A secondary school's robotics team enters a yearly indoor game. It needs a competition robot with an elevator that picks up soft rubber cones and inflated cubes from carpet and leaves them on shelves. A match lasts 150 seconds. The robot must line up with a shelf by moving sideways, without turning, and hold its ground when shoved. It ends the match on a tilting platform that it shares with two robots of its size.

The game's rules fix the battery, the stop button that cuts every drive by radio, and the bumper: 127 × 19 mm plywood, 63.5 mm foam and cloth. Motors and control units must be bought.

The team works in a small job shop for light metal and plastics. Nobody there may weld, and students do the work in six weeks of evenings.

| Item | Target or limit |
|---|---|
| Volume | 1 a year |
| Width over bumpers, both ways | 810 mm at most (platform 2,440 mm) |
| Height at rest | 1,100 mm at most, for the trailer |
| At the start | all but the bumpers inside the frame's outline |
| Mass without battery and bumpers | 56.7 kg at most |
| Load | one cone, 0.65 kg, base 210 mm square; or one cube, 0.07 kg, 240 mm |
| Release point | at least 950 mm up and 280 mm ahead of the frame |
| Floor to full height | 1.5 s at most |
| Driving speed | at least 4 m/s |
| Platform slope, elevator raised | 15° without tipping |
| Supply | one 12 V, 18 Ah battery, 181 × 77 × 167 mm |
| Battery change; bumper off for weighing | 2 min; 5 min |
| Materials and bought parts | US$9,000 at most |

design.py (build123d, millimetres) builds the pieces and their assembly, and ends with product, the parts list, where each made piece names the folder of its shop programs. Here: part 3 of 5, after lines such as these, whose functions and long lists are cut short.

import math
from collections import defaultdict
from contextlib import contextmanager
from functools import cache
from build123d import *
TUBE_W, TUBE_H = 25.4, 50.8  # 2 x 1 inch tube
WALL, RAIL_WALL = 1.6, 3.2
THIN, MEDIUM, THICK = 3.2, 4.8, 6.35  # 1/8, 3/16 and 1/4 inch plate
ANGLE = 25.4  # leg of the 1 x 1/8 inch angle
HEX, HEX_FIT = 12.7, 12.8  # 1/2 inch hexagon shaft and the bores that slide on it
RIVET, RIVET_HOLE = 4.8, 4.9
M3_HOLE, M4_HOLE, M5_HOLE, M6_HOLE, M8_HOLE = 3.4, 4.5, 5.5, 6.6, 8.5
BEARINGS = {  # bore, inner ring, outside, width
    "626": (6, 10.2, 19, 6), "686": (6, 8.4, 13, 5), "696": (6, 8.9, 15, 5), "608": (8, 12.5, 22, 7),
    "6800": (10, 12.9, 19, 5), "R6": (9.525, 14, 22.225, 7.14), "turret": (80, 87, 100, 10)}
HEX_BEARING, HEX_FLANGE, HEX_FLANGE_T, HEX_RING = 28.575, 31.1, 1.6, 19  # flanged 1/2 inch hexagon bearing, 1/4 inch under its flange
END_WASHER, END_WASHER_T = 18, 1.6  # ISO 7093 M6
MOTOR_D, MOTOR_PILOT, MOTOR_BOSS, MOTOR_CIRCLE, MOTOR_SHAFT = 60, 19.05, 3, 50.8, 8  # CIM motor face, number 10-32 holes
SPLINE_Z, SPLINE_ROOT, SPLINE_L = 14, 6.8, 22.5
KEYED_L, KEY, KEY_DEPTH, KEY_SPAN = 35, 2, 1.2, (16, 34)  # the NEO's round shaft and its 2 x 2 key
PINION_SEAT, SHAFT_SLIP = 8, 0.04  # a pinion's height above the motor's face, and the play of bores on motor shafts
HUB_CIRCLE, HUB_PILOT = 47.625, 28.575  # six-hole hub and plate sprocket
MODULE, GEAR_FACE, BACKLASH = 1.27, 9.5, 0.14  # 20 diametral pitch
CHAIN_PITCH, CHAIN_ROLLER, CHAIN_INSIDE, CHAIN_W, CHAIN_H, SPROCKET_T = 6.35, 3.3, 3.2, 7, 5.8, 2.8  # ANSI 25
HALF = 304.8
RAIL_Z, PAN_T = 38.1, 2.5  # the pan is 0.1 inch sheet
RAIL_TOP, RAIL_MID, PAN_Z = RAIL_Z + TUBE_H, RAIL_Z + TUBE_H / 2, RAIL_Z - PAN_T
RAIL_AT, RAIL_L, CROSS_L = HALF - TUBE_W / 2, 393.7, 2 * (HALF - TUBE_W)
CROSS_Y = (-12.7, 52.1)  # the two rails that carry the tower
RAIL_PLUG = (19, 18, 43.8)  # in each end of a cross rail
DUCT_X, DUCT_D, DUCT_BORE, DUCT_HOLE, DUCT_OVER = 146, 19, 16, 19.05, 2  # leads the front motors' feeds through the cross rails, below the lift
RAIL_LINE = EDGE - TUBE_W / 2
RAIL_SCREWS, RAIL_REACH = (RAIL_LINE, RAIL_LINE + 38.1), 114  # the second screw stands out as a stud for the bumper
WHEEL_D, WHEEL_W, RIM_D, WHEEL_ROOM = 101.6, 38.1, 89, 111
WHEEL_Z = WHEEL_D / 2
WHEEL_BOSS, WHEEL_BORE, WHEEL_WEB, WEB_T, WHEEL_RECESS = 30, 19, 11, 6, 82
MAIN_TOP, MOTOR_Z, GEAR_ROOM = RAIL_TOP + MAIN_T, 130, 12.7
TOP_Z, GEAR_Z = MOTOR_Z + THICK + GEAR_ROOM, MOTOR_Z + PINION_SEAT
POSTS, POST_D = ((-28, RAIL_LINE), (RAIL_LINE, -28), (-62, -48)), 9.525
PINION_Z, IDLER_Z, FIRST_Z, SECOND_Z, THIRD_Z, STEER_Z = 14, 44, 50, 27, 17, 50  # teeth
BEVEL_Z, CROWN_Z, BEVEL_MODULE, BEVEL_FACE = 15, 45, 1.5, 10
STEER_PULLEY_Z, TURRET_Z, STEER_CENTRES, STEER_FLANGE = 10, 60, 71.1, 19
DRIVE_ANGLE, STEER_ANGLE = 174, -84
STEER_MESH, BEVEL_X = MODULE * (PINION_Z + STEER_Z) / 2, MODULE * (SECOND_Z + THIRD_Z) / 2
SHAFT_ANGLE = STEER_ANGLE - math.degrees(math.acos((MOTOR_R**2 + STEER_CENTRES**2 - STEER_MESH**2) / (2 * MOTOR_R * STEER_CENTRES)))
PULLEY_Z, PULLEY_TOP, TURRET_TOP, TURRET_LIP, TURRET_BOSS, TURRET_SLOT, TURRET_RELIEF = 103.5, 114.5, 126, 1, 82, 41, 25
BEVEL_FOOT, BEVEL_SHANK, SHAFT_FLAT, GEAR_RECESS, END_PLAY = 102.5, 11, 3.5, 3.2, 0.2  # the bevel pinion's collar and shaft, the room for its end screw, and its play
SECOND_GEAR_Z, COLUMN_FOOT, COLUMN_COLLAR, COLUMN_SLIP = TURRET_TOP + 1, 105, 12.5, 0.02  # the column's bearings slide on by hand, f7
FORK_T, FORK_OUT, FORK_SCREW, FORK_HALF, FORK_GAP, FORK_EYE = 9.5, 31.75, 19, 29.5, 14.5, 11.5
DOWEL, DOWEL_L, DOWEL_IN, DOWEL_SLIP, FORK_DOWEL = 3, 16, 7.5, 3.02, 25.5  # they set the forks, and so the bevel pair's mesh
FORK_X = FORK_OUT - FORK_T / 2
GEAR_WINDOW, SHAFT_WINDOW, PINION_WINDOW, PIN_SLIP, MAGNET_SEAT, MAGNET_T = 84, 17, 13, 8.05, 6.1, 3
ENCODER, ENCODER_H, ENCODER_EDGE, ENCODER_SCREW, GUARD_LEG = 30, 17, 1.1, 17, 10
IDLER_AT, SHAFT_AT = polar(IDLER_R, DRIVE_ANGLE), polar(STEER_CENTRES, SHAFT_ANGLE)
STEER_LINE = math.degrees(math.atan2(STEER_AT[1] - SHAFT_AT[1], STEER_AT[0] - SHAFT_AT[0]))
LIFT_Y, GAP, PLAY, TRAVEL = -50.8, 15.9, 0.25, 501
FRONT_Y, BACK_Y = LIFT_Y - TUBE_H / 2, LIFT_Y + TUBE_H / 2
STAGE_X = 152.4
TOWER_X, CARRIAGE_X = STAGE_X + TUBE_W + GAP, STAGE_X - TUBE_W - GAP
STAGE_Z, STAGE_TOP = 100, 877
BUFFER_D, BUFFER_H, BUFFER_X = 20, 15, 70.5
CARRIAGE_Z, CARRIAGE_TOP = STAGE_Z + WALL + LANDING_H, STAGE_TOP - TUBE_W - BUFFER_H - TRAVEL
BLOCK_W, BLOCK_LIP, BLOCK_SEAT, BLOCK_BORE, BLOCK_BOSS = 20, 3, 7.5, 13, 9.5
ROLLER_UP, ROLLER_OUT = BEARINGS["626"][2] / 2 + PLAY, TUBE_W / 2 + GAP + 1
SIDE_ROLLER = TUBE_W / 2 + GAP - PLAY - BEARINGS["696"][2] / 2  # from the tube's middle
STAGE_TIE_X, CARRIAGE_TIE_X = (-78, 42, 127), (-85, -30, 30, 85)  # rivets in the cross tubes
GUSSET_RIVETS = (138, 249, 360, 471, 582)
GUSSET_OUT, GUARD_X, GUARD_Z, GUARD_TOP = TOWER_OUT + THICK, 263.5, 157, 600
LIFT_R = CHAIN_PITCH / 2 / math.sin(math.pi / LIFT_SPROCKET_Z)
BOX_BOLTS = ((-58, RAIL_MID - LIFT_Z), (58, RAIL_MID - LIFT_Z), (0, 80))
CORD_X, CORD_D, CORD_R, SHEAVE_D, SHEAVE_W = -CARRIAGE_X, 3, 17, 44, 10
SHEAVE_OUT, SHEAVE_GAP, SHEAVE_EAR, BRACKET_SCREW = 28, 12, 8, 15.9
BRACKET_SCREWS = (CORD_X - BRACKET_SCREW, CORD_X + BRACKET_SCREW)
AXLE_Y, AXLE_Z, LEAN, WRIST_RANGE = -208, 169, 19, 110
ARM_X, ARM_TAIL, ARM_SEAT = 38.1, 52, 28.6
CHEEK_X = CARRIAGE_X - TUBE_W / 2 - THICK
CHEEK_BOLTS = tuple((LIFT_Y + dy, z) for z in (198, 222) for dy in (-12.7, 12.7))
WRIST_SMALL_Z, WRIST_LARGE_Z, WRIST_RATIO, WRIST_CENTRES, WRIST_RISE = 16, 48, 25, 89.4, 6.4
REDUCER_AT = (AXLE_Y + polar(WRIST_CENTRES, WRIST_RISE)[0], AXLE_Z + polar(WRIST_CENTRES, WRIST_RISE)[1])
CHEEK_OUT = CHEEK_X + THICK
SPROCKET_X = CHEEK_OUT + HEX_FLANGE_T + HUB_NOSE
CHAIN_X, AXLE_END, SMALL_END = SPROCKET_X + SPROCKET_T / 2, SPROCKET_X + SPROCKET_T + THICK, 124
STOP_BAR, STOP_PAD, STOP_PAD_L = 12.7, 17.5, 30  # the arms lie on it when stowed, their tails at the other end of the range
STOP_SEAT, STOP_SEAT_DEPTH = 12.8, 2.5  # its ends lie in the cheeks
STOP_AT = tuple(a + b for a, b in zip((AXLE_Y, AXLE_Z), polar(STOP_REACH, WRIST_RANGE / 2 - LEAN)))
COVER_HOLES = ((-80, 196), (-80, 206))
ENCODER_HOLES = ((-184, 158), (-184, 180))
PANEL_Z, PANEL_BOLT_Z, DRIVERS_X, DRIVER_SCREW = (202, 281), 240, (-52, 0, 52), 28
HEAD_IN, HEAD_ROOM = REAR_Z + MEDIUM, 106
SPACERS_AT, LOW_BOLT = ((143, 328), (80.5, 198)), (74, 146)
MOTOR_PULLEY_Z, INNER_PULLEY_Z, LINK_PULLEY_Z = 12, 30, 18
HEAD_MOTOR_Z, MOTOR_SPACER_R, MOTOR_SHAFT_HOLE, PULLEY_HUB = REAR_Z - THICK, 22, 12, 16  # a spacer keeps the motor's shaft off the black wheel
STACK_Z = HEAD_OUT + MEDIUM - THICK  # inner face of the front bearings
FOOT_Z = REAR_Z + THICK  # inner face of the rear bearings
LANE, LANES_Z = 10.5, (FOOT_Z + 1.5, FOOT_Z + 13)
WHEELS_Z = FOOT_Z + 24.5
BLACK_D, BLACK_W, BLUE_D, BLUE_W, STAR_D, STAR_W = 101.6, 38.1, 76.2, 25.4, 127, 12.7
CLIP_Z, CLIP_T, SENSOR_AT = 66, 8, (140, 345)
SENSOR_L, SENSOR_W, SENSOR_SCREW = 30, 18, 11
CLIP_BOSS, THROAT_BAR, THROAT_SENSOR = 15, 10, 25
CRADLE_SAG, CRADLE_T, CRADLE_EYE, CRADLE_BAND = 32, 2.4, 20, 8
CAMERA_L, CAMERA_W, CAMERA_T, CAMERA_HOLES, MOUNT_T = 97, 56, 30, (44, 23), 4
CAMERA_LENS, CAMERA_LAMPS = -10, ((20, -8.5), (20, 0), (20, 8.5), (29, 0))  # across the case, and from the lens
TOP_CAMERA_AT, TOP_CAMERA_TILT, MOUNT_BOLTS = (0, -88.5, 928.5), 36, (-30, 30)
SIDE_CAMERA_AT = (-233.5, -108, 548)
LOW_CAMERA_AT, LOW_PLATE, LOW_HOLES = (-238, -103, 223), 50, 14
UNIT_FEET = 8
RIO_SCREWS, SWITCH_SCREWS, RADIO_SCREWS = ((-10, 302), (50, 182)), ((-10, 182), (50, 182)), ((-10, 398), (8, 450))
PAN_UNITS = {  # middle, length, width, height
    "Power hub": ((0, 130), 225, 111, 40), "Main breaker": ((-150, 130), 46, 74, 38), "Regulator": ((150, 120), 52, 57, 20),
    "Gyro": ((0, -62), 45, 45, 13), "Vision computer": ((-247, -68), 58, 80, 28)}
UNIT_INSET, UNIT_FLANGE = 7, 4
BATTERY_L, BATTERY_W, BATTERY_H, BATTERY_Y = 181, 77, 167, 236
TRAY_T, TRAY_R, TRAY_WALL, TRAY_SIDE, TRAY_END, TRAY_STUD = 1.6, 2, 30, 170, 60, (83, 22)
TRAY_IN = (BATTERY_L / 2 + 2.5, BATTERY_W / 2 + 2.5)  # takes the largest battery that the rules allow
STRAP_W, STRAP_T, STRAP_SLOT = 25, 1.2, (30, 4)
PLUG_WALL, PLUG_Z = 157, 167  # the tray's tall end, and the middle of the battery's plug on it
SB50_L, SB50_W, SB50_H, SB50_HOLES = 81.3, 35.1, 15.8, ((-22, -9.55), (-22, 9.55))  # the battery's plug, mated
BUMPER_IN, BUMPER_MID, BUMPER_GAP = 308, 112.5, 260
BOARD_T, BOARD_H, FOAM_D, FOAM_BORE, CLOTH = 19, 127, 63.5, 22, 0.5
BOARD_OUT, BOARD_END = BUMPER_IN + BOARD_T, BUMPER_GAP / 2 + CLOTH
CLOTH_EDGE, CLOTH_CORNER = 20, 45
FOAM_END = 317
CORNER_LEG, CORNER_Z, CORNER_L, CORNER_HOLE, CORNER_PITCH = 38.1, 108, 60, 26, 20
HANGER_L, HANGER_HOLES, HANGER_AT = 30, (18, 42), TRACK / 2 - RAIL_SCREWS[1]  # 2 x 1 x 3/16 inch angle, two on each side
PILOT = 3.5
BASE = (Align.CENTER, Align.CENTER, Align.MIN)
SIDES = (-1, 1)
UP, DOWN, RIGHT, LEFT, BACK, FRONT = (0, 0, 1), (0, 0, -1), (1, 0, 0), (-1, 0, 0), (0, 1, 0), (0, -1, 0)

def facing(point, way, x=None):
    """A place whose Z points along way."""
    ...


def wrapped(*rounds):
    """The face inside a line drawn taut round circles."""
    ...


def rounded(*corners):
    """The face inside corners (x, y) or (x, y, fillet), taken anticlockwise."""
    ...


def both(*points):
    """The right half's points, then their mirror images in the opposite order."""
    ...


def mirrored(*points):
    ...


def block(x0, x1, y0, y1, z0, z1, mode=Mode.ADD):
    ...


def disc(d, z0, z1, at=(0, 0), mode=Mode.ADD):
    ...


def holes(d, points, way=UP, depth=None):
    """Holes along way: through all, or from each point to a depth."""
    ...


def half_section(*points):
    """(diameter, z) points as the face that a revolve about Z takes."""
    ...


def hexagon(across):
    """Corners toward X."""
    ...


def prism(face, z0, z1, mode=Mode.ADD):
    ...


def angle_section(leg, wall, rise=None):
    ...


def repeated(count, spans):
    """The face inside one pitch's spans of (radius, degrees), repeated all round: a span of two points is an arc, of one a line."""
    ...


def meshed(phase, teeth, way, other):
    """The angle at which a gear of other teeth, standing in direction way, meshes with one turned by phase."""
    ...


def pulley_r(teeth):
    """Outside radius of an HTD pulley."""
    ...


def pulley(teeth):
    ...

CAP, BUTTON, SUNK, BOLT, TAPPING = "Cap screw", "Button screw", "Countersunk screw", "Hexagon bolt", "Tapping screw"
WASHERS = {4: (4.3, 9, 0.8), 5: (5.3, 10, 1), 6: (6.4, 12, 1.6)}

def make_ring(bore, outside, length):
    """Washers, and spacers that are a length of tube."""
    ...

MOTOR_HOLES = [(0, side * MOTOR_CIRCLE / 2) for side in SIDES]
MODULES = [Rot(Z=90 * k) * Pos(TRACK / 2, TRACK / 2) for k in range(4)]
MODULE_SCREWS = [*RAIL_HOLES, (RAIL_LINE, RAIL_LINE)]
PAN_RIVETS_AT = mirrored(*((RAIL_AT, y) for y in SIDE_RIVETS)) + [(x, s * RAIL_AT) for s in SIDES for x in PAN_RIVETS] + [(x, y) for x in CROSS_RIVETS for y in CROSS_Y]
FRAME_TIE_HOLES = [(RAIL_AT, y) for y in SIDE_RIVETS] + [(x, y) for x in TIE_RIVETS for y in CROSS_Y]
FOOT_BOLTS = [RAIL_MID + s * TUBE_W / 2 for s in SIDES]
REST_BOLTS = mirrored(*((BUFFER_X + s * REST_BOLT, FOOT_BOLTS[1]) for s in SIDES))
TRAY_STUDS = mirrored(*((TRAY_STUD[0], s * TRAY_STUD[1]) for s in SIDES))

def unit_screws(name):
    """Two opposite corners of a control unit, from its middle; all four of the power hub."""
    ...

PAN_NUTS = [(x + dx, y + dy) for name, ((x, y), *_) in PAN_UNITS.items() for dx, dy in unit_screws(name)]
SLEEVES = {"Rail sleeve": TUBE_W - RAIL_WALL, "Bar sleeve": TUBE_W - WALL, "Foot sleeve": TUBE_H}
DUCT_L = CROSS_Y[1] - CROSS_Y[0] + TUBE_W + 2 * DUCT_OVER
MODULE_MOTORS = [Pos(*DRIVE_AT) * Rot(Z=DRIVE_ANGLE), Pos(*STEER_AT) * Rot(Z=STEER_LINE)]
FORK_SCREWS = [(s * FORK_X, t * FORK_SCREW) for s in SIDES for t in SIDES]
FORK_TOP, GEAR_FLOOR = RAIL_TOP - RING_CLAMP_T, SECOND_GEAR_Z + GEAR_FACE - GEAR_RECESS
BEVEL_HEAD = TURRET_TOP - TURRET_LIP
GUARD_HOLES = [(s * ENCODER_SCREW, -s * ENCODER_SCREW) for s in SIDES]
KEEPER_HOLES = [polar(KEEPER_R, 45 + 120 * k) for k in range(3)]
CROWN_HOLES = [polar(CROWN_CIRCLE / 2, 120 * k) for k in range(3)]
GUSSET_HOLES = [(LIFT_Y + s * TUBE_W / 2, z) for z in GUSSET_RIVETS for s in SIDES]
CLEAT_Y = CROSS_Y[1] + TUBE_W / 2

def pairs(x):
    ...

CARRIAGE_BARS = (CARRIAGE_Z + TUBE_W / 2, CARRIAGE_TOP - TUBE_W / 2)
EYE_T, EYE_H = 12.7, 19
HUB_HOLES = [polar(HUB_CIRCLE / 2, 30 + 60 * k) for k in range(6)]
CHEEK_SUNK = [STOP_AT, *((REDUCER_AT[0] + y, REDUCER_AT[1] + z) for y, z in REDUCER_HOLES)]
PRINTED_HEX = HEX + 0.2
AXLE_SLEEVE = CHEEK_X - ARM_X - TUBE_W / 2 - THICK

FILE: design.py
def make_head_pulley(double=False):
    """Stands on the rear bearing's ring and reaches to the wheels; the inner shaft's has a second lane, for the motor's belt."""
    top = WHEELS_Z - FOOT_Z
    lanes = [(LINK_PULLEY_Z, LANES_Z[0] - FOOT_Z), (INNER_PULLEY_Z, LANES_Z[1] - FOOT_Z)][:1 + double]
    with BuildPart() as wheel:
        disc(HEX_RING, 0, top)
        for teeth, z in lanes:
            prism(pulley(teeth), z, z + LANE)
            for low in (z - 1, z + LANE):
                disc(2 * pulley_r(teeth) + 4.5, low, low + 1)
        prism(hexagon(PRINTED_HEX), 0, top, Mode.SUBTRACT)
    return wheel.part


SET_SCREW_AT = (-MOTOR_SHAFT / 2, 0, KEY_SPAN[0] + 4.5)


def make_motor_pulley():
    """In the motor's coordinates; its set screw stands opposite the key."""
    z = LANES_Z[1] - HEAD_MOTOR_Z
    with BuildPart() as wheel:
        disc(PULLEY_HUB, KEY_SPAN[0], z)
        prism(pulley(MOTOR_PULLEY_Z), z, z + LANE)
        disc(MOTOR_SHAFT + SHAFT_SLIP, 0, z + LANE, mode=Mode.SUBTRACT)
        block(0, MOTOR_SHAFT / 2 - KEY_DEPTH + KEY + 0.1, -(KEY + SHAFT_SLIP) / 2, (KEY + SHAFT_SLIP) / 2, 0, z + LANE, Mode.SUBTRACT)
        holes(4, [(0, 0, SET_SCREW_AT[2])], RIGHT, PULLEY_HUB)
    return wheel.part


def make_soft_wheel(d, width, spokes):
    with BuildPart() as wheel:
        with BuildSketch():
            Circle(d / 2)
            Circle(d / 2 - 5, mode=Mode.SUBTRACT)
            Circle(0.16 * d)
            with PolarLocations(d / 4, spokes):
                Rectangle(d / 2 - 6, 3.2)
            add(hexagon(HEX), mode=Mode.SUBTRACT)
        extrude(amount=width)
    return wheel.part


def make_star():
    r = STAR_D / 2
    with BuildPart() as star:
        prism(repeated(10, [[(17, -18)], [(r, -1.6)], [(r, 1.6)]]), 0, STAR_W)
        for z, way in ((0, 1), (STAR_W, -1)):
            revolve(half_section((STAR_D - 30, z), (STAR_D + 2, z), (STAR_D + 2, z + 2 * way)), Axis.Z, mode=Mode.SUBTRACT)
        prism(hexagon(HEX), 0, STAR_W, Mode.SUBTRACT)
    return star.part


def make_wheel_washer():
    room = STACK_Z - WHEELS_Z - 2 * BLACK_W
    with BuildPart() as washer:
        disc(36, 0, room - 0.8)
        disc(HEX_RING, 0, room)
        prism(hexagon(PRINTED_HEX), 0, room, Mode.SUBTRACT)
    return washer.part


def make_sensor_clip():
    """Slides on a spacer, where a screw through its boss holds it; the sensor on its wall looks across the mouth, between the wheels."""
    (x, y), face, back = SPACERS_AT[0], SENSOR_AT[0], SENSOR_AT[0] + CLIP_T
    near, far = (SENSOR_AT[1] + s * SENSOR_W / 2 for s in SIDES)
    with BuildPart() as clip:
        prism(wrapped((x, y, 10.5), (back, far, 0), (face, far, 0)), 0, CLIP_T)
        block(x - 4.5, x + 4.5, y - CLIP_BOSS, y, 0, CLIP_T)
        block(face, back, near, far, CLIP_T, CLIP_T + SENSOR_L)
        prism(Pos(x, y) * hexagon(PRINTED_HEX), 0, CLIP_T, Mode.SUBTRACT)
        holes(2.3, [(x, y - CLIP_BOSS, CLIP_T / 2)], FRONT, CLIP_BOSS)
        holes(2.3, [(*SENSOR_AT, CLIP_T + SENSOR_L / 2 + s * SENSOR_SCREW) for s in SIDES], RIGHT)
    return clip.part


def make_sensor():
    with BuildPart() as sensor:
        Box(SENSOR_L, SENSOR_W, 1.6, align=BASE)
        block(-6, 6, -4, 4, 1.6, 5)
        holes(3.1, [(s * SENSOR_SCREW, 0) for s in SIDES])
    return sensor.part


def make_throat_bar():
    """Behind the front plate; carries the sensor that looks up the throat."""
    with BuildPart() as bar:
        with BuildSketch():
            SlotCenterToCenter(2 * LOW_BOLT[0], 16)
        extrude(amount=-THROAT_BAR)
        block(-17, 17, 0, 8, -36, 0)
        holes(M6_HOLE, mirrored((LOW_BOLT[0], 0)))
        holes(2.3, [(s * SENSOR_SCREW, 0, -THROAT_SENSOR) for s in SIDES], BACK)
    return bar.part

def make_cradle():
    """The throat's backstop, hung on the two lower spacers; the sensor looks through its window."""
    (x, y), length = SPACERS_AT[1], HEAD_ROOM - 2 * PLAY
    r = (x * x + CRADLE_SAG**2) / (2 * CRADLE_SAG)
    with BuildPart() as cradle:
        with BuildSketch():
            with Locations((0, y - CRADLE_SAG + r)):
                Circle(r + CRADLE_T)
                Circle(r, mode=Mode.SUBTRACT)
            Rectangle(2 * x, 2 * y, mode=Mode.INTERSECT)
            with Locations(*mirrored((x, y))):
                Circle(CRADLE_EYE / 2)
            Rectangle(2 * x - 4, 4 * y, mode=Mode.INTERSECT)
        extrude(amount=length)
        for p in mirrored((x, y)):
            for z in (4, length - CRADLE_BAND):
                disc(CRADLE_EYE, z, z + CRADLE_BAND, p)
            prism(Pos(p) * hexagon(PRINTED_HEX + 0.2), 0, length, Mode.SUBTRACT)
        holes(16, [(0, y, length - THROAT_SENSOR)], BACK)
    return cradle.part


# ================================================================ cameras
CAMERA_SCREWS = [(s * CAMERA_HOLES[0], t * CAMERA_HOLES[1]) for s in SIDES for t in SIDES]
TOP_CAMERA = Pos(TOP_CAMERA_AT) * Rot(X=90 + TOP_CAMERA_TILT) * Rot(Z=90)
SIDE_CAMERA, LOW_CAMERA = facing(SIDE_CAMERA_AT, FRONT), facing(LOW_CAMERA_AT, FRONT)
LOW_SCREWS = [(s * LOW_HOLES, s * LOW_HOLES) for s in SIDES]


def make_camera():
    """Smart camera with its lens between two clusters of lamps; its back is z = 0."""
    with BuildPart() as camera:
        with BuildSketch():
            RectangleRounded(CAMERA_L, CAMERA_W, 4)
        extrude(amount=CAMERA_T)
        holes(M4_HOLE, CAMERA_SCREWS)
        holes(8, [(0, CAMERA_LENS, CAMERA_T)], depth=3)
        holes(4, [(x, CAMERA_LENS + y, CAMERA_T) for x, y in mirrored(*CAMERA_LAMPS)], depth=2)
        with Locations(*((CAMERA_L / 2, 3 * k, CAMERA_T / 2) for k in range(-5, 6))):
            Box(4, 1.5, 16, mode=Mode.SUBTRACT)
    return camera.part


def camera_seat(place):
    extrude(place * rounded(*both((CAMERA_L / 2, -CAMERA_W / 2, 4), (CAMERA_L / 2, CAMERA_W / 2, 4))), MOUNT_T, dir=(place * Pos(DOWN)).position - place.position)
    with Locations(*(place * Pos(p) for p in CAMERA_SCREWS)):
        Hole(M4_HOLE / 2, MOUNT_T)


def make_top_mount():
    """In the robot's coordinates, like the other two mounts."""
    low, high = (tuple((TOP_CAMERA * Pos(x, 0, -1)).position)[1:] for x in (-CAMERA_L / 2 + 1, 12))
    with BuildPart() as mount:
        camera_seat(TOP_CAMERA)
        block(MOUNT_BOLTS[0] - 9, MOUNT_BOLTS[1] + 9, low[0] - 3, BACK_Y - 1, STAGE_TOP, STAGE_TOP + MOUNT_T)
        extrude(Plane.YZ * rounded((low[0], STAGE_TOP + 1), (BACK_Y - 12, STAGE_TOP + 1), high, low), 8, both=True)
        holes(M5_HOLE, [(x, LIFT_Y, STAGE_TOP) for x in MOUNT_BOLTS], UP, MOUNT_T)
    return mount.part


def make_side_mount():
    _, y, z = SIDE_CAMERA_AT
    with BuildPart() as mount:
        camera_seat(SIDE_CAMERA)
        extrude(Plane.YZ.offset(-GUSSET_OUT) * rounded((y, z - CAMERA_W / 2), (y + 16, z - CAMERA_W / 2, 4), (BACK_Y - 4, GUSSET_RIVETS[-1] - 10, 4), (BACK_Y - 4, GUSSET_RIVETS[-1] + 9, 4),
                                                       (FRONT_Y, GUSSET_RIVETS[-1] + 9, 4), (y, z + CAMERA_W / 2)), MOUNT_T, dir=LEFT)
        holes(RIVET_HOLE, [(-GUSSET_OUT, *p) for p in GUSSET_HOLES[-2:]], RIGHT, MOUNT_T)
    return mount.part


def make_low_mount():
    (x, y, z), half = LOW_CAMERA_AT, LOW_PLATE / 2
    with BuildPart() as mount:
        block(x - half, -GUSSET_OUT, y - MOUNT_T, y, z - half, z + half)
        extrude(Plane.YZ.offset(-GUSSET_OUT) * rounded((y, z - half), (BACK_Y - 4, GUSSET_RIVETS[1] - 9, 4), (BACK_Y - 4, GUSSET_RIVETS[1] + 9, 4), (FRONT_Y, GUSSET_RIVETS[1] + 9, 4), (y, z + half)), MOUNT_T, dir=LEFT)
        holes(RIVET_HOLE, [(-GUSSET_OUT, *p) for p in GUSSET_HOLES[2:4]], RIGHT, MOUNT_T)
        holes(14.6, [LOW_CAMERA_AT], FRONT, MOUNT_T)
        holes(M3_HOLE, [(x + s * LOW_HOLES, y, z + t * LOW_HOLES) for s in SIDES for t in SIDES], FRONT, MOUNT_T)
    return mount.part


def make_board_camera():
    with BuildPart() as camera:
        block(-18, 18, -18, 18, -1.6, 0)
        block(-10, 10, -18, -12, -4.5, -1.6)
        disc(14, 0, 20)
        disc(8, 18, 20, mode=Mode.SUBTRACT)
        holes(3.2, LOW_SCREWS)
    return camera.part


# ================================================================ control units and battery
def make_side_unit(y0, y1, z0, z1, thick, screws, side=1):
    """A case on tapped feet outside a gusset; X is the robot's y, Y its z and Z its x."""
    with BuildPart() as unit:
        prism(rounded((y0, z0, 6), (y1, z0, 6), (y1, z1, 6), (y0, z1, 6)), *sorted((side * UNIT_FEET, side * (UNIT_FEET + thick))))
        for p in screws:
            disc(12, *sorted((0, side * UNIT_FEET)), p)
        holes(4, screws, depth=12)
    return unit.part


def make_controller():
    with BuildPart() as unit:
        add(make_side_unit(-82, 61, 168, 314, 30, RIO_SCREWS, -1))
        for box in ((-76, -66, 190, 292), (45, 55, 190, 292), (-55, 35, 172, 182), (-35, 15, 232, 244)):
            block(*box, -UNIT_FEET - 30, -UNIT_FEET - 24, Mode.SUBTRACT)
    return unit.part


def make_network_switch():
    with BuildPart() as unit:
        add(make_side_unit(-88, 58, 174, 286, 28, SWITCH_SCREWS))
        with Locations(*((-62 + 22 * k, 286, UNIT_FEET + 14) for k in range(5))):
            Box(15, 20, 13, mode=Mode.SUBTRACT)
        block(-84, -64, 166, 174, UNIT_FEET + 8, UNIT_FEET + 20)
    return unit.part


def make_radio():
    with BuildPart() as unit:
        add(make_side_unit(-84, 16, 384, 476, 28, RADIO_SCREWS))
        with Locations(*((-84, 397 + 11 * row, UNIT_FEET + 6.5 + 5 * k) for row in range(7) for k in range(4))):
            Box(4, 9, 2.2, mode=Mode.SUBTRACT)
    return unit.part


def make_pan_unit(name):
    _, length, width, height = PAN_UNITS[name]
    with BuildPart() as unit:
        with BuildSketch():
            RectangleRounded(length, width, 4)
        extrude(amount=height)
        with Locations(*((*p, UNIT_FLANGE) for p in unit_screws(name))):
            Box(2 * UNIT_INSET, 2 * UNIT_INSET, height, align=BASE, mode=Mode.SUBTRACT)
        holes(M4_HOLE, unit_screws(name))
    return unit.part


HUB_BRANCHES = [-76 + 17 * k for k in range(10)]  # along the power hub


def make_power_hub():
    _, length, width, height = PAN_UNITS["Power hub"]
    with BuildPart() as unit:
        add(make_pan_unit("Power hub"))
        with Locations(*((x, s * 22, height) for x in HUB_BRANCHES for s in SIDES)):
            Box(6, 20, 14, align=BASE)
        with Locations(*((x, s * (width / 2 - 9), height) for x in HUB_BRANCHES for s in SIDES)):
            Box(13, 14, 3, align=BASE)
    return unit.part


def make_breaker():
    *_, height = PAN_UNITS["Main breaker"]
    with BuildPart() as unit:
        add(make_pan_unit("Main breaker"))
        for side in SIDES:
            disc(6.35, height, height + 10, (0, side * 24))
        disc(12, height, height + 6, (10, 0))
        block(-20, -8, -10, 10, height, height + 4)
    return unit.part


BATTERY_POSTS = [(s * 76, -27) for s in SIDES]


def make_battery():
    with BuildPart() as battery:
        Box(BATTERY_L, BATTERY_W, BATTERY_H, align=BASE)
        chamfer(battery.edges(), 2.5)
        with Locations(*((*p, BATTERY_H) for p in BATTERY_POSTS)):
            Box(12, 3, 12, align=BASE)
    return battery.part


def make_battery_plug():
    """Both halves; the robot's, on -X, has the mounting holes."""
    with BuildPart() as plug:
        Box(SB50_L, SB50_W, SB50_H, align=BASE)
        chamfer(plug.edges().filter_by(Axis.X), 1.5)
        block(-0.3, 0.3, -SB50_W, SB50_W, SB50_H - 1, SB50_H, Mode.SUBTRACT)
        holes(3.7, SB50_HOLES)
    return plug.part


TRAY_PLUG = facing((-TRAY_IN[0] - TRAY_T, 0, PLUG_Z), LEFT, UP)
BATTERY_TOP = RAIL_Z + TRAY_T + BATTERY_H


def make_tray():
    """Its side walls leave a gap for the strap; the tall end carries the plug."""
    def channel(half, left):
        out, big = half + TRAY_T, TRAY_R + TRAY_T
        return rounded((out, 0, big), (out, TRAY_WALL), (half, TRAY_WALL), (half, TRAY_T, TRAY_R), (-half, TRAY_T, TRAY_R), (-half, left), (-out, left), (-out, 0, big))

    with BuildPart() as tray:
        extrude(Plane.YZ * channel(TRAY_IN[1], TRAY_WALL), TRAY_SIDE / 2, both=True)
        extrude(Plane.XZ * channel(TRAY_IN[0], PLUG_WALL), TRAY_END / 2, both=True)
        for side in SIDES:
            block(-STRAP_SLOT[0] / 2, STRAP_SLOT[0] / 2, side * (BATTERY_W / 2 - 1), side * BATTERY_W, 0, TRAY_WALL, Mode.SUBTRACT)
        holes(4, TRAY_STUDS)
        holes(3, [(TRAY_PLUG * Pos(p)).position for p in SB50_HOLES], LEFT, TRAY_T)
    return tray.part


def make_strap():
    """Webbing, drawn tight round the battery and the pan; z is the height above the floor."""
    half = BATTERY_W / 2
    with BuildPart() as strap:
        with BuildSketch(Plane.YZ):
            add(rounded(*both((half + STRAP_T, PAN_Z - STRAP_T, STRAP_T), (half + STRAP_T, BATTERY_TOP + STRAP_T, STRAP_T))))
            add(rounded(*both((half, PAN_Z), (half, BATTERY_TOP))), mode=Mode.SUBTRACT)
        extrude(amount=STRAP_W / 2, both=True)
    return strap.part


def make_strap_buckle():
    """A thumb on its lever frees the strap."""
    with BuildPart() as buckle:
        Box(STRAP_W + 7, 40, 9, align=BASE)
        block(-STRAP_W / 2, STRAP_W / 2, -20, 20, 2, 9, Mode.SUBTRACT)
        extrude(Plane.YZ * wrapped((-8, 6, 3.5), (18, 11, 1.2)), STRAP_W / 2, both=True)
    return buckle.part


def make_lever_connector():
    """Joins two wires, which go in at its ends on -+X."""
    with BuildPart() as connector:
        Box(18, 13, 8)
        chamfer(connector.edges().filter_by(Axis.X), 1)
        with Locations(*((0, s * 3, 4) for s in SIDES)):
            Box(14, 4, 2)
    return connector.part


def make_cable_tie():
    """Round the small sprocket's hub, its head on +X."""
    with BuildPart() as tie:
        disc(HEX_RING + 2.8, 0, 4.8)
        block(HEX_RING / 2, HEX_RING / 2 + 6.5, -3, 3, -1.4, 6.2)
        Hole(HEX_RING / 2)
    return tie.part


# ================================================================ bumper: a side runs along X and faces +Y; z = 0 is its middle
CORNER_SCREWS = [CORNER_Z + CORNER_L / 2 + k * CORNER_PITCH - BUMPER_MID for k in (-1, 0, 1)]
HANGER_SCREWS = mirrored(*((HANGER_AT, MAIN_TOP + z - BUMPER_MID) for z in HANGER_HOLES))
BUMPER_STUDS = [Rot(Z=90 * k) * Pos(side * HANGER_AT, RAIL_AT, MAIN_TOP) for k in range(4) for side in SIDES]


def make_board(start, end):
    corners = [(x, z) for x in (CORNER_HOLE - BUMPER_IN, BUMPER_IN - CORNER_HOLE) for z in CORNER_SCREWS]
    with BuildPart() as board:
        block(start, end, -BOARD_T / 2, BOARD_T / 2, -BOARD_H / 2, BOARD_H / 2)
        holes(PILOT, [(x, 0, z) for x, z in corners + HANGER_SCREWS if start < x < end], BACK)
    return board.part


def make_side_board():
    return make_board(-BOARD_OUT, BOARD_OUT)


def make_rear_board():
    return make_board(-BUMPER_IN, BUMPER_IN)


def make_front_board():
    return make_board(BOARD_END, BUMPER_IN)


def make_corner_angle():
    with BuildPart() as angle:
        prism(angle_section(CORNER_LEG, THIN), -CORNER_L / 2, CORNER_L / 2)
        holes(M5_HOLE, [(CORNER_HOLE, 0, z - CORNER_SCREWS[1]) for z in CORNER_SCREWS], FRONT, THIN)
        holes(M5_HOLE, [(0, CORNER_HOLE, z - CORNER_SCREWS[1]) for z in CORNER_SCREWS], LEFT, THIN)
    return angle.part


def make_hanger():
    """Its X leg drops over a stud on a module's main plate, its Y leg stands on the board."""
    with BuildPart() as angle:
        prism(angle_section(ANGLE, MEDIUM, TUBE_H), -HANGER_L / 2, HANGER_L / 2)
        holes(M6_HOLE, [(BUMPER_IN - RAIL_AT, 0, 0)], FRONT, MEDIUM)
        holes(M5_HOLE, [(0, z, 0) for z in HANGER_HOLES], LEFT, MEDIUM)
    return angle.part


CORNER_FOAM_L, CORNER_MITRE = 94, 27


def make_long_foam():
    return make_ring(FOAM_BORE, FOAM_D, 2 * FOAM_END)


def make_short_foam():
    return make_ring(FOAM_BORE, FOAM_D, FOAM_END - BOARD_END)


def make_corner_foam():
    """Stands in a corner, both ends sloping inward toward +X."""
    slope = math.tan(math.radians(CORNER_MITRE)) * FOAM_D
    with BuildPart() as foam:
        Cylinder(FOAM_D / 2, 2 * CORNER_FOAM_L)
        Hole(FOAM_BORE / 2)
        outline = rounded((-FOAM_D, -CORNER_FOAM_L / 2 - slope), (FOAM_D, slope - CORNER_FOAM_L / 2), (FOAM_D, CORNER_FOAM_L / 2 - slope), (-FOAM_D, CORNER_FOAM_L / 2 + slope))
        extrude(Plane.XZ * outline, FOAM_D, both=True, mode=Mode.INTERSECT)
    return foam.part


def make_pad(grow=0.0):
    """The room inside the cloth, which is folded fuller than the foam at edges and corners; grow adds the cloth."""
    out, half = BOARD_OUT + FOAM_D + grow, BOARD_H / 2 + grow
    with BuildPart() as pad:
        with BuildSketch():
            RectangleRounded(2 * out, 2 * out, CLOTH_CORNER + grow)
        extrude(amount=half, both=True)
        fillet(pad.edges().filter_by(Axis.Z, reverse=True), CLOTH_EDGE + grow)
        Box(2 * BUMPER_IN, 2 * BUMPER_IN, 2 * half, mode=Mode.SUBTRACT)
        block(grow - BOARD_END, BOARD_END - grow, -out, 0, -half, half, Mode.SUBTRACT)
    return pad.part


def make_cover(start, end):
    """The cloth between two cuts across X; its seams lie at the rear"""
    with BuildPart() as cover:
        add(make_pad(CLOTH))
        add(make_pad(), mode=Mode.SUBTRACT)
        block(start, end, -2 * HALF, 2 * HALF, -BOARD_H, BOARD_H, Mode.INTERSECT)
    return cover.part


def make_side_cover():
    return make_cover(BUMPER_GAP / 2, 2 * HALF)


def make_rear_cover():
    return make_cover(-BUMPER_GAP / 2, BUMPER_GAP / 2)


# ================================================================ putting it together
places, bodies = defaultdict(list), {"frame": []}
order, joins, joints, couples, drives, stops = [], [], [], [], [], []
benches, carriers = [order], ["frame"]
CORNERS, HANDS = ("rear right", "rear left", "front left", "front right"), ("Left", "Right")


def turned(place, way):
    return tuple(round(v, 6) for v in (place * Pos(way)).position - place.position)


def copy(name, place, body=None):
    places[name].append(place)
    bodies.setdefault(body or carriers[-1], []).append(label := f"{name}-{len(places[name])}")
    return label


def put(name, place, way=UP, travel=40, body=None, **how):
    """Puts a copy in place, from a way in its own coordinates; how names its joins, as press=other copy."""
    label = copy(name, place, body)
    benches[-1].append({"put": [label], "from": turned(place, way), "travel": travel})
    joins.extend([label, other, join] for join, others in how.items() for other in ([others] if isinstance(others, str) else others))
    return label


def put_unit(parts, place, way=UP, travel=40):
    """The fixed and moving parts of a bought unit, as (name, body, turn about Z), in one step."""
    labels = [copy(name, place * Rot(Z=turn), body) for name, body, turn in parts]
    benches[-1].append({"put": labels, "from": turned(place, way), "travel": travel})
    return labels


def wind(name, place, body=None):
    """Belts and chains are laid round their wheels."""
    benches[-1].append({"put": [label := copy(name, place, body)], "in_place": "wound"})
    return label


@contextmanager
def group(name, way, travel):
    """What is built on the bench, and then goes in as one."""
    benches.append([])
    yield
    steps = benches.pop()
    benches[-1].extend([{"group": name, "steps": steps}, {"put": [f"@{name}"], "from": way, "travel": travel}])


@contextmanager
def riding(body):
    carriers.append(body)
    yield
    carriers.pop()


def hinge(name, place, **more):
    """A body that turns about the Z of place, on the present carrier."""
    joints.append({"name": name, "type": "hinge", "on": carriers[-1], "moves": name, "at": tuple(place.position), "axis": turned(place, UP), **more})
    return name


def gearing(follows, drive, ratio, between, **more):
    couples.append({"follows": follows, "drive": drive, "ratio": ratio, "between": between, **more})


def screw(kind, d, length, place, grip=None, body=None):
    """A screw whose head bears on the Z = 0 of place; with grip, a lock nut so far below."""
    label = put(f"{kind} {'' if kind == TAPPING else 'M'}{d}x{length}", place, UP, length + 2, body)
    if grip:
        put(f"Lock nut M{d}", place * Pos(0, 0, -grip) * Rot(X=180), UP, length - grip + 1, body)
    return label


def washered(kind, length, place, grip=None):
    """An M6 screw on a washer, for plastic plates."""
    put("Washer M6", place, UP, 3)
    screw(kind, 6, length, place * Pos(0, 0, WASHERS[6][2]), grip and grip + WASHERS[6][2])


def rivet(grip, place, **how):
    return put(f"Rivet {RIVET}x{round(grip, 2):g}", place, UP, grip + 4, **how)


def bearing(size, place, way, outer, inner, travel=20):
    """Both rings, each on its body."""
    name = "Steering bearing" if size == "turret" else f"Bearing {size}"
    return put_unit([(name, outer, 0), (f"{name} ring", inner, 0)], place, way, travel)


def hex_bearing(place, seat, shaft):
    """Pressed into seat up to its flange; the ring turns with the body shaft."""
    case, _ = put_unit([("Hexagon bearing", None, 0), ("Hexagon bearing ring", shaft, 0)], place, UP, 12)
    joins.append([case, seat, "press"])


def shaft_end(place, body, kind=BUTTON):
    """A large washer and its screw."""
    put("End washer", place, UP, 5, body)
    screw(kind, 6, 12, place * Pos(0, 0, END_WASHER_T), body=body)


def sleeve(name, x, y, z):
    """Goes in from behind; y is its rear end."""
    put(name, facing((x, y, z), FRONT), DOWN, SLEEVES[name] + 2)


def motor(kind, place, joint, phase=0, plate=THICK, screws="Motor screw"):
    """A motor screwed from the far side of its plate; returns its case and its rotor."""
    parts = put_unit([(f"{kind} motor", None, 0), (f"{kind} rotor", hinge(joint, place), phase)], place, DOWN, KEYED_L + 2)
    for p in MOTOR_HOLES:
        put(screws, place * Pos(*p, plate), UP, plate + 9)
    return parts


def motor_pinion(name, place, body):
    """A pinion on a motor's spline, between its spacer and its end screw."""
    put("Pinion spacer", place * Pos(0, 0, MOTOR_BOSS), UP, SPLINE_L, body)
    label = put(name, place, UP, 18, body)
    end_screw(place * Pos(0, 0, SPLINE_L), body)
    return label


def end_screw(place, body):
    put("Washer M4", place, UP, 5, body)
    screw(BUTTON, 4, 10, place * Pos(0, 0, WASHERS[4][2]), body=body)


def build_module(k):
    """One corner. The turret's coordinates keep the robot's directions, so that all wheels point ahead."""
    corner, turn, tag = MODULES[k], 90 * k, CORNERS[k]
    centre = Pos(corner.position)
    axle, apex = centre * facing((0, 0, WHEEL_Z), RIGHT, UP), centre * Pos(BEVEL_X, 0, WHEEL_Z)
    steer = hinge(f"{tag} steering", centre)
    with riding(steer):
        wheel, bevel, double = hinge(f"{tag} wheel", axle), hinge(f"{tag} bevel shaft", apex), hinge(f"{tag} double gear", centre)
    idler_at, shaft_at = corner * Pos(*IDLER_AT), corner * Pos(*SHAFT_AT)
    idler, shaft = hinge(f"{tag} idler", idler_at), hinge(f"{tag} pulley shaft", shaft_at)
    double_phase = meshed(0, THIRD_Z, 180, SECOND_Z)
    idler_phase = meshed(double_phase - turn, FIRST_Z, DRIVE_ANGLE, IDLER_Z)
    phases = meshed(idler_phase, IDLER_Z, DRIVE_ANGLE, PINION_Z) - DRIVE_ANGLE, meshed(0, STEER_Z, STEER_LINE, PINION_Z) - STEER_LINE
    with group(f"{tag} module", UP, 130):
        main = put("Module main plate", corner * Pos(0, 0, RAIL_TOP))
        ring = bearing("turret", centre * Pos(0, 0, RAIL_TOP), DOWN, None, steer)
        for p in KEEPER_HOLES:
            shaft_end(corner * facing((*p, RAIL_TOP), DOWN), None)
        foot = bearing("686", shaft_at * Pos(0, 0, MAIN_TOP - BEARINGS["686"][3]), UP, None, shaft)
        with riding(steer):
            with group(f"{tag} turret", UP, 25):
                turret = put("Turret", centre)
                upper = bearing("608", centre * Pos(BEVEL_X, 0, BEVEL_HEAD - BEARINGS["608"][3]), DOWN, None, bevel, 40)
                between = centre * Pos(BEVEL_X, 0, BEVEL_FOOT + BEARINGS["608"][3])
                put("Bearing spacer", between, DOWN, 35)
                put("Inner spacer", between, DOWN, 35, bevel)
                lower = bearing("608", centre * Pos(BEVEL_X, 0, BEVEL_FOOT), DOWN, None, bevel, 25)
                column = put("Column", centre, UP, 20, press=turret)
                put("Encoder magnet", centre * Pos(0, 0, TOP_Z + THICK - MAGNET_T), UP, 5, glue=column)
            with group(f"{tag} wheel and forks", DOWN, 60):
                with riding(wheel):
                    hub = put("Wheel hub", axle)
                    tyre = put("Tyre", axle, UP, 45, glue=hub)
                    crown = put("Crown gear", axle * Pos(0, 0, BEVEL_X) * Rot(X=180), DOWN, 15)
                    for p in CROWN_HOLES:
                        screw(CAP, 4, 12, axle * Pos(*p, WHEEL_WEB - WEB_T) * Rot(X=180))
                pinion = put("Bevel pinion", apex, RIGHT, 25, bevel)
                put("Wheel sleeve", axle * Pos(0, 0, BEARINGS["R6"][3] - WHEEL_W / 2), UP, 35)
                for end in (axle, axle * Rot(Y=180)):
                    outer, _ = bearing("R6", end * Pos(0, 0, WHEEL_W / 2 - BEARINGS["R6"][3]), UP, wheel, None, 10)
                    joins.append([outer, hub, "press"])
                    put("Wheel spacer", end * Pos(0, 0, WHEEL_W / 2), UP, 10)
                for side in SIDES:
                    fork = put("Fork", centre * facing((side * (FORK_OUT - FORK_T), 0, WHEEL_Z), (side, 0, 0), (0, side, 0)), UP, 25)
                    for s in SIDES:
                        put("Fork dowel", centre * Pos(side * FORK_X, s * FORK_DOWEL, FORK_TOP - DOWEL_IN), UP, 10, press=fork)
                put("Wheel bolt", axle * Pos(0, 0, FORK_OUT), UP, 80)
                put("Lock nut M8", axle * Pos(0, 0, -FORK_OUT) * Rot(X=180), UP, 14)
                for half_turn in (0, 180):
                    put("Ring clamp", centre * Pos(0, 0, FORK_TOP) * Rot(Z=half_turn), UP, 50)
            for p in FORK_SCREWS:
                screw(CAP, 5, 50, centre * Pos(*p, TURRET_TOP))
        third = put("Third gear", centre * Pos(BEVEL_X, 0, SECOND_GEAR_Z), UP, 15, bevel)
        end_screw(centre * Pos(BEVEL_X, 0, GEAR_FLOOR), bevel)
        small = put("Steering pulley shaft", shaft_at, UP, 20, shaft)
        belt = wind("Steering belt", corner * Pos(0, 0, PULLEY_Z + 1) * Rot(Z=SHAFT_ANGLE))
        for p in POSTS:
            put("Module post", corner * Pos(*p, MAIN_TOP), UP, 10)
        with group(f"{tag} motors", UP, 70):
            plate = put("Module motor plate", corner * Pos(0, 0, MOTOR_Z))
            seats = [corner * Pos(0, 0, MOTOR_Z) * m for m in MODULE_MOTORS]
            rotors = [f"{tag} drive rotor", f"{tag} steering rotor"]
            motors = [motor("Long", seat, rotor, phase) for seat, rotor, phase in zip(seats, rotors, phases)]
            pinions = [motor_pinion("Module pinion", seat * Rot(Z=phase), rotor) for seat, rotor, phase in zip(seats, rotors, phases)]
            pin = put("Idler pin", idler_at, UP, 10, press=plate)
            with group(f"{tag} idler set", UP, 20):
                middle = put("Idler gear", idler_at * Pos(0, 0, GEAR_Z) * Rot(Z=idler_phase), body=idler)
                runner = bearing("608", idler_at * Pos(0, 0, GEAR_Z + GEAR_FACE - BEARINGS["608"][3]), UP, idler, None, 10)
        with group(f"{tag} double gear set", UP, 40):
            gear = put("Double gear", centre * Rot(Z=double_phase), body=double)
            inside = [bearing("6800", centre * Pos(0, 0, SECOND_GEAR_Z), DOWN, double, steer, 8)]
            put("Column spacer", centre * Pos(0, 0, SECOND_GEAR_Z + BEARINGS["6800"][3]), UP, 20, steer)
            inside.append(bearing("6800", centre * Pos(0, 0, GEAR_Z + GEAR_FACE - BEARINGS["6800"][3]), UP, double, steer, 8))
        put("Column shim", centre * Pos(0, 0, GEAR_Z + GEAR_FACE), UP, 10, steer)
        large = put("Steering gear", shaft_at * Pos(0, 0, GEAR_Z), UP, 20, shaft)
        for p in POSTS:
            put("Gear spacer", corner * Pos(*p, MOTOR_Z + THICK), UP, 10)
        with group(f"{tag} top plate", UP, 12):
            top = put("Module top plate", corner * Pos(0, 0, TOP_Z))
            head = bearing("686", shaft_at * Pos(0, 0, TOP_Z), DOWN, None, shaft, 10)
            steady = bearing("6800", centre * Pos(0, 0, TOP_Z), DOWN, None, steer, 10)
        for p in POSTS:
            screw(BUTTON, 5, 60, corner * Pos(*p, TOP_Z + THICK))
        put("Steering encoder", corner * Pos(0, 0, TOP_Z + THICK), UP, 10)
        put("Encoder guard", corner * Pos(0, 0, TOP_Z + THICK), UP, 22)
        for p in GUARD_HOLES:
            screw(BUTTON, 3, 25, corner * Pos(*p, TOP_Z + THICK + ENCODER_H + 3))
    for rings, housing, journal in ((ring, main, turret), (foot, main, small), (head, top, small), (runner, middle, pin)):
        joins.extend([[rings[0], housing, "press"], [rings[1], journal, "press"]])
    joins.extend([rings[0], housing, "press"] for rings, housing in ((lower, turret), (upper, turret), (inside[0], gear), (inside[1], gear), (steady, top)))
    for p in MODULE_SCREWS:
        kind, length = (BOLT, 80) if -RAIL_SCREWS[1] in p else (CAP, 65)
        screw(kind, 5, length, corner * Pos(*p, PAN_Z) * Rot(X=180))
    gearing(bevel, wheel, CROWN_Z / BEVEL_Z, [pinion, crown])
    # Each gear's ratio is given for a turret that stands still; steering also rolls the wheel, which the controller takes out
    gearing(double, bevel, -THIRD_Z / SECOND_Z, [gear, third])
    gearing(idler, double, -FIRST_Z / IDLER_Z, [middle, gear])
    gearing(rotors[0], idler, -IDLER_Z / PINION_Z, [pinions[0], middle])
    couples.append({"follows": shaft, "drive": steer, "ratio": TURRET_Z / STEER_PULLEY_Z, "between": [small, turret], "belt": belt})
    gearing(rotors[1], shaft, -STEER_Z / PINION_Z, [pinions[1], large])
    drives.append({"joint": steer, "by": motors[1], "rated": 11, "peak": 20, "speed": 1500})
    drives.append({"joint": wheel, "by": motors[0], "rated": 4, "peak": 8, "speed": 5200, "with": steer})
    return [wheel, tyre]


def build_frame():
    pan = put("Belly pan", Pos(0, 0, PAN_Z))
    for p in PAN_NUTS:
        put("Clinch nut M4", facing((*p, PAN_Z), DOWN), UP, 3, press=pan)
    rails = [put(name, Pos(0, y, RAIL_MID), UP, 60) for name, y in zip(("Front cross rail", "Rear cross rail"), CROSS_Y)]
    for x, z in mirrored(*((TOWER_X, z) for z in FOOT_BOLTS)) + REST_BOLTS:
        sleeve("Rail sleeve", x, CROSS_Y[0] + TUBE_W / 2, z)
    for x, _ in BOX_BOLTS[:2]:
        sleeve("Rail sleeve", LIFT_R + x, CLEAT_Y, RAIL_MID)
    for side in SIDES:
        put("Cable duct", facing((side * DUCT_X, BACK_Y - DUCT_OVER, RAIL_MID), BACK), DOWN, DUCT_L, glue=rails)
        for y in CROSS_Y:
            put("Rail plug", Pos(side * (CROSS_L - RAIL_PLUG[0]) / 2, y, RAIL_MID), (side, 0, 0), RAIL_PLUG[0] + 2)
        put("Side rail", Pos(side * RAIL_AT, 0, RAIL_MID) * Rot(Y=90 - 90 * side) * Rot(Z=90), FRONT, 10)
        for y in CROSS_Y:
            for z in FOOT_BOLTS:
                put("Cap screw M6x20", facing((side * (CROSS_L / 2 + RAIL_WALL), y, z), (side, 0, 0)), UP, TUBE_W + 20)
        put("End rail", Pos(0, side * RAIL_AT, RAIL_MID))
    for p in PAN_RIVETS_AT:
        rivet(PAN_T + RAIL_WALL, facing((*p, PAN_Z), DOWN))
    for side in SIDES:
        tie = put("Frame tie", Pos(0, 0, RAIL_TOP + THIN * (side < 0)) * Rot(Y=90 - 90 * side), (0, 0, side), 10)
        for x, y in FRAME_TIE_HOLES:
            rivet(THIN + RAIL_WALL, Pos(side * x, y, RAIL_TOP + THIN), stake=tie)
    for corner in MODULES:
        put("Corner post", corner * Pos(RAIL_LINE, RAIL_LINE, RAIL_Z), UP, 10)


def beside(x):
    """For plates drawn in the robot's y and z."""
    return facing((x, 0, 0), RIGHT)


def ahead(y):
    """For plates drawn in the robot's x and z; Z points to the front."""
    return facing((0, y, 0), FRONT)


def outward(side, x):
    """An upright whose outer wall faces that side."""
    return Pos(side * x, LIFT_Y) * Rot(Z=90 - 90 * side)


def roller_pair(side, x, z, bolt=FRONT):
    """Two blocks on one bolt, whose rollers hold the next tube from the front and the back; side: the way they point."""
    for face in SIDES:
        place = facing((x, LIFT_Y + face * TUBE_H / 2, z), (0, face, 0), (side, 0, 0))
        with group(f"roller {len(places['Roller block']) + 1}", (0, face, 0), BLOCK_LIP + 1):
            put("Roller block", place)
            axle = place * facing((ROLLER_OUT, 0, ROLLER_UP), RIGHT)
            put("Guide roller", axle, UP, 5)
            screw(BUTTON, 6, 16, axle * Pos(0, 0, BEARINGS["626"][3]))
            if face != bolt[1]:
                put("Lock nut M5", place * Pos(0, 0, BLOCK_SEAT), UP, BLOCK_W)
    screw(CAP, 5, 75, facing((x, LIFT_Y + bolt[1] * (TUBE_H / 2 + BLOCK_SEAT), z), bolt))

def side_rollers(x, z):
    width = BEARINGS["696"][3]
    for side in SIDES:
        axle = facing((side * (x + SIDE_ROLLER), BACK_Y, z), FRONT)
        for name, along in (("Roller spacer", 0), ("Side roller", (TUBE_H - width) / 2), ("Roller spacer", (TUBE_H + width) / 2)):
            put(name, axle * Pos(0, 0, along), (side, 0, 0), 15)
        screw(CAP, 6, 65, axle * Pos(0, 0, TUBE_H + THIN), TUBE_H + 2 * THIN)


def ties(name, z, rivets, taken=()):
    """A front and a rear tie; taken: the rear one's holes that hold something else as well."""
    for face, y in ((-1, FRONT_Y), (1, BACK_Y + THIN)):
        tie = put(name, facing((0, y, z), FRONT), (0, 0, -face), 10)
        for x in rivets:
            if face < 0 or x not in taken:
                rivet(THIN + WALL, facing((x, LIFT_Y + face * (TUBE_H / 2 + THIN), z), (0, face, 0)), stake=tie)


def buffer(x, y, z, wall, travel):
    """On a wall whose top is at z, screwed from below."""
    label = put("Buffer", Pos(x, y, z), UP, 5)
    put("Button screw M5x10", facing((x, y, z - wall), DOWN), UP, travel)
    return label


def landing(x, z, kind, length, below):
    """A pin that stands at z on a screw from below, and the landing buffer over it."""
    pin = put("Buffer pin", Pos(x, LIFT_Y, z), UP, 30)
    screw(kind, 5, length, facing((x, LIFT_Y, below), DOWN))
    return put("Landing buffer", Pos(x, LIFT_Y, z), UP, 30, press=pin)


def sheave(name, y, z, seat, wall, length, grip=None):
    """A bracket on two screws and two rivets, and in it the sheave, which idles under the cord; wall: what the rivets pass behind the bracket."""
    bracket = put(f"{name.capitalize()} bracket", Pos(CORD_X, y, z), BACK, 10)
    for x in BRACKET_SCREWS:
        screw(CAP, 5, length, facing((x, y + MEDIUM, z), BACK), grip)
    for x in pairs(STAGE_X)[:2]:
        rivet(MEDIUM + wall, facing((x, y + MEDIUM, z), BACK), stake=bracket)
    axle = facing((CORD_X, y + seat[0], z + seat[1]), LEFT)
    body, width = hinge(name, axle), BEARINGS["626"][3]
    with group(name, BACK, SHEAVE_D):
        wheel = put("Sheave", axle * Pos(0, 0, -SHEAVE_W / 2), body=body)
        outer, _ = bearing("626", axle * Pos(0, 0, -width / 2), DOWN, body, None, 10)
        for end in (axle, axle * Rot(X=180)):
            put("Shim", end * Pos(0, 0, width / 2), UP, 5)
    joins.append([outer, wheel, "press"])
    screw(CAP, 6, 30, axle * Rot(X=180) * Pos(0, 0, SHEAVE_GAP / 2 + MEDIUM), SHEAVE_GAP + 2 * MEDIUM)


def camera(place, name="Smart camera"):
    put(name, place, UP, 10)
    for p in CAMERA_SCREWS:
        screw(BUTTON, 4, 40, place * Pos(*p, CAMERA_T), CAMERA_T + MOUNT_T)


def build_carriage():
    for side in SIDES:
        put("Carriage side", outward(side, CARRIAGE_X))
        put("Cheek plug", Pos(side * CARRIAGE_X, LIFT_Y), DOWN, 115)
    bars = [put("Carriage bar", Pos(0, LIFT_Y, z), FRONT, 60) for z in CARRIAGE_BARS]
    pads = [buffer(side * BUFFER_X, LIFT_Y, CARRIAGE_TOP, WALL, 40) for side in SIDES]
    for z in CARRIAGE_BARS:
        ties("Carriage tie", z, (*pairs(CARRIAGE_X), *CARRIAGE_TIE_X), pairs(CARRIAGE_X)[:2] + [CARRIAGE_TIE_X[-1]] * (z == CARRIAGE_BARS[1]))
        eye = put("Cord eye", facing((CORD_X, BACK_Y + THIN, z), BACK), UP, 10)
        for x in pairs(CARRIAGE_X)[:2]:
            rivet(EYE_T + THIN + WALL, facing((x, BACK_Y + THIN + EYE_T, z), BACK), stake=eye)
        side_rollers(CARRIAGE_X, z)
    with group("wrist", FRONT, 70):
        build_wrist()
        with riding("wrist"):
            head = build_head()
    for side in SIDES:
        for p in CHEEK_BOLTS:
            screw(CAP, 5, 40, facing((side * (CARRIAGE_X + TUBE_W / 2), *p), (side, 0, 0)), TUBE_W + THICK)
    with group("drivers", BACK, 40):
        put("Driver panel", ahead(BACK_Y + THIN))
        for x in DRIVERS_X:
            put("Motor controller", facing((x, BACK_Y, PANEL_BOLT_Z), FRONT), UP, 5)
            for s in SIDES:
                screw(BUTTON, 4, 10, facing((x, BACK_Y + THIN, PANEL_BOLT_Z + s * DRIVER_SCREW), BACK))
    for side in SIDES:
        screw(CAP, 5, 65, facing((side * CARRIAGE_X, BACK_Y + THIN, PANEL_BOLT_Z), BACK), TUBE_H + THIN)
    return bars, pads, head


WRIST = Pos(0, AXLE_Y, AXLE_Z) * Rot(X=90 - LEAN)


def build_wrist():
    along = lambda x, side=1: WRIST * facing((side * x, 0, 0), (side, 0, 0), UP)
    wrist = hinge("wrist", along(0), range=[0, WRIST_RANGE])
    seat = facing((CHEEK_X, *REDUCER_AT), RIGHT)
    output, rotor = hinge("wrist sprocket", seat), hinge("wrist rotor", seat)
    cheeks = [put("Right cheek", beside(CHEEK_X))]
    put("Wire cover", beside(CHEEK_X), DOWN, 5)
    for p in COVER_HOLES:
        screw(BUTTON, 4, 8, facing((CHEEK_X - 3, *p), LEFT))
    case, spinner, shaft = put_unit([("Wrist gear motor", None, 0), ("Wrist motor rotor", rotor, 0), ("Wrist gearbox shaft", output, 0)], seat, DOWN, 40)
    with group("stop bar", LEFT, 10):
        bar = put("Stop bar", facing((-CHEEK_X - STOP_SEAT_DEPTH, *STOP_AT), RIGHT))
        pads = [put("Stop pad", facing((side * (ARM_X - STOP_PAD_L / 2), *STOP_AT), (side, 0, 0)), UP, 80, glue=bar) for side in SIDES]
    cheeks.append(put("Left cheek", beside(-CHEEK_OUT), DOWN, 10))
    for p in CHEEK_SUNK:
        screw(SUNK, 5, 16, facing((CHEEK_OUT, *p), RIGHT))
    screw(SUNK, 5, 16, facing((-CHEEK_OUT, *STOP_AT), LEFT))
    for side, cheek in zip((1, -1), cheeks):
        hex_bearing(along(CHEEK_OUT, side), cheek, wrist)
    with riding(wrist):
        for side in SIDES:
            with group(f"arm {side + 2}", turned(WRIST, UP), 60):
                arm = put("Arm", WRIST * Pos(side * ARM_X, 0))
                for s in SIDES:
                    put("Rail sleeve", WRIST * facing((side * ARM_X - TUBE_W / 2, s * HUB_CIRCLE / 2, 0), RIGHT), DOWN, TUBE_W)
                hub = along(ARM_X + TUBE_W / 2, side) * Rot(X=180)
                put("Hub", hub, DOWN, 10)
                for s in SIDES:
                    screw(BUTTON, 5, 40, hub * Pos(0, s * HUB_CIRCLE / 2, -THICK) * Rot(X=180), THICK + TUBE_W)
            put("Axle sleeve", along(CHEEK_X - AXLE_SLEEVE, side), RIGHT, 40)
        put("Wrist axle", along(-AXLE_END), DOWN, 2 * AXLE_END)
        with group("large sprocket", RIGHT, 20):
            hub = along(SPROCKET_X + SPROCKET_T) * Rot(X=180)
            put("Hub", hub)
            put("Wrist plate sprocket", hub, UP, 8)
            for p in HUB_HOLES:
                screw(BUTTON, 5, 20, hub * Pos(*p, SPROCKET_T), SPROCKET_T + THICK)
    encoder = copy("Wrist encoder", beside(-CHEEK_OUT)), copy("Wrist encoder ring", along(CHEEK_OUT + HEX_FLANGE_T, -1), wrist)
    benches[-1].append({"put": encoder, "from": LEFT, "travel": 20})
    for p in ENCODER_HOLES:
        screw(BUTTON, 4, 20, facing((0.5 - AXLE_END, *p), LEFT))
    for side in SIDES:
        shaft_end(along(AXLE_END, side), wrist)
    small = put("Wrist small sprocket", facing((CHAIN_X, *REDUCER_AT), RIGHT), UP, 30, output)
    put("Cable tie", facing((SMALL_END - 8, *REDUCER_AT), RIGHT) * Rot(Z=100), UP, 12, output, tie=small)
    shaft_end(facing((SMALL_END, *REDUCER_AT), RIGHT), output)
    gearing(output, wrist, WRIST_LARGE_Z / WRIST_SMALL_Z, [small, "Wrist plate sprocket-1"], belt="Wrist chain-1")
    gearing(rotor, output, WRIST_RATIO, [spinner, shaft], unit=True)
    stops.extend({"joint": wrist, "at": end, "between": [arm, pads[1]]} for end in (0, WRIST_RANGE))
    drives.append({"joint": wrist, "by": [case, spinner], "rated": 25, "peak": 60, "speed": 180})
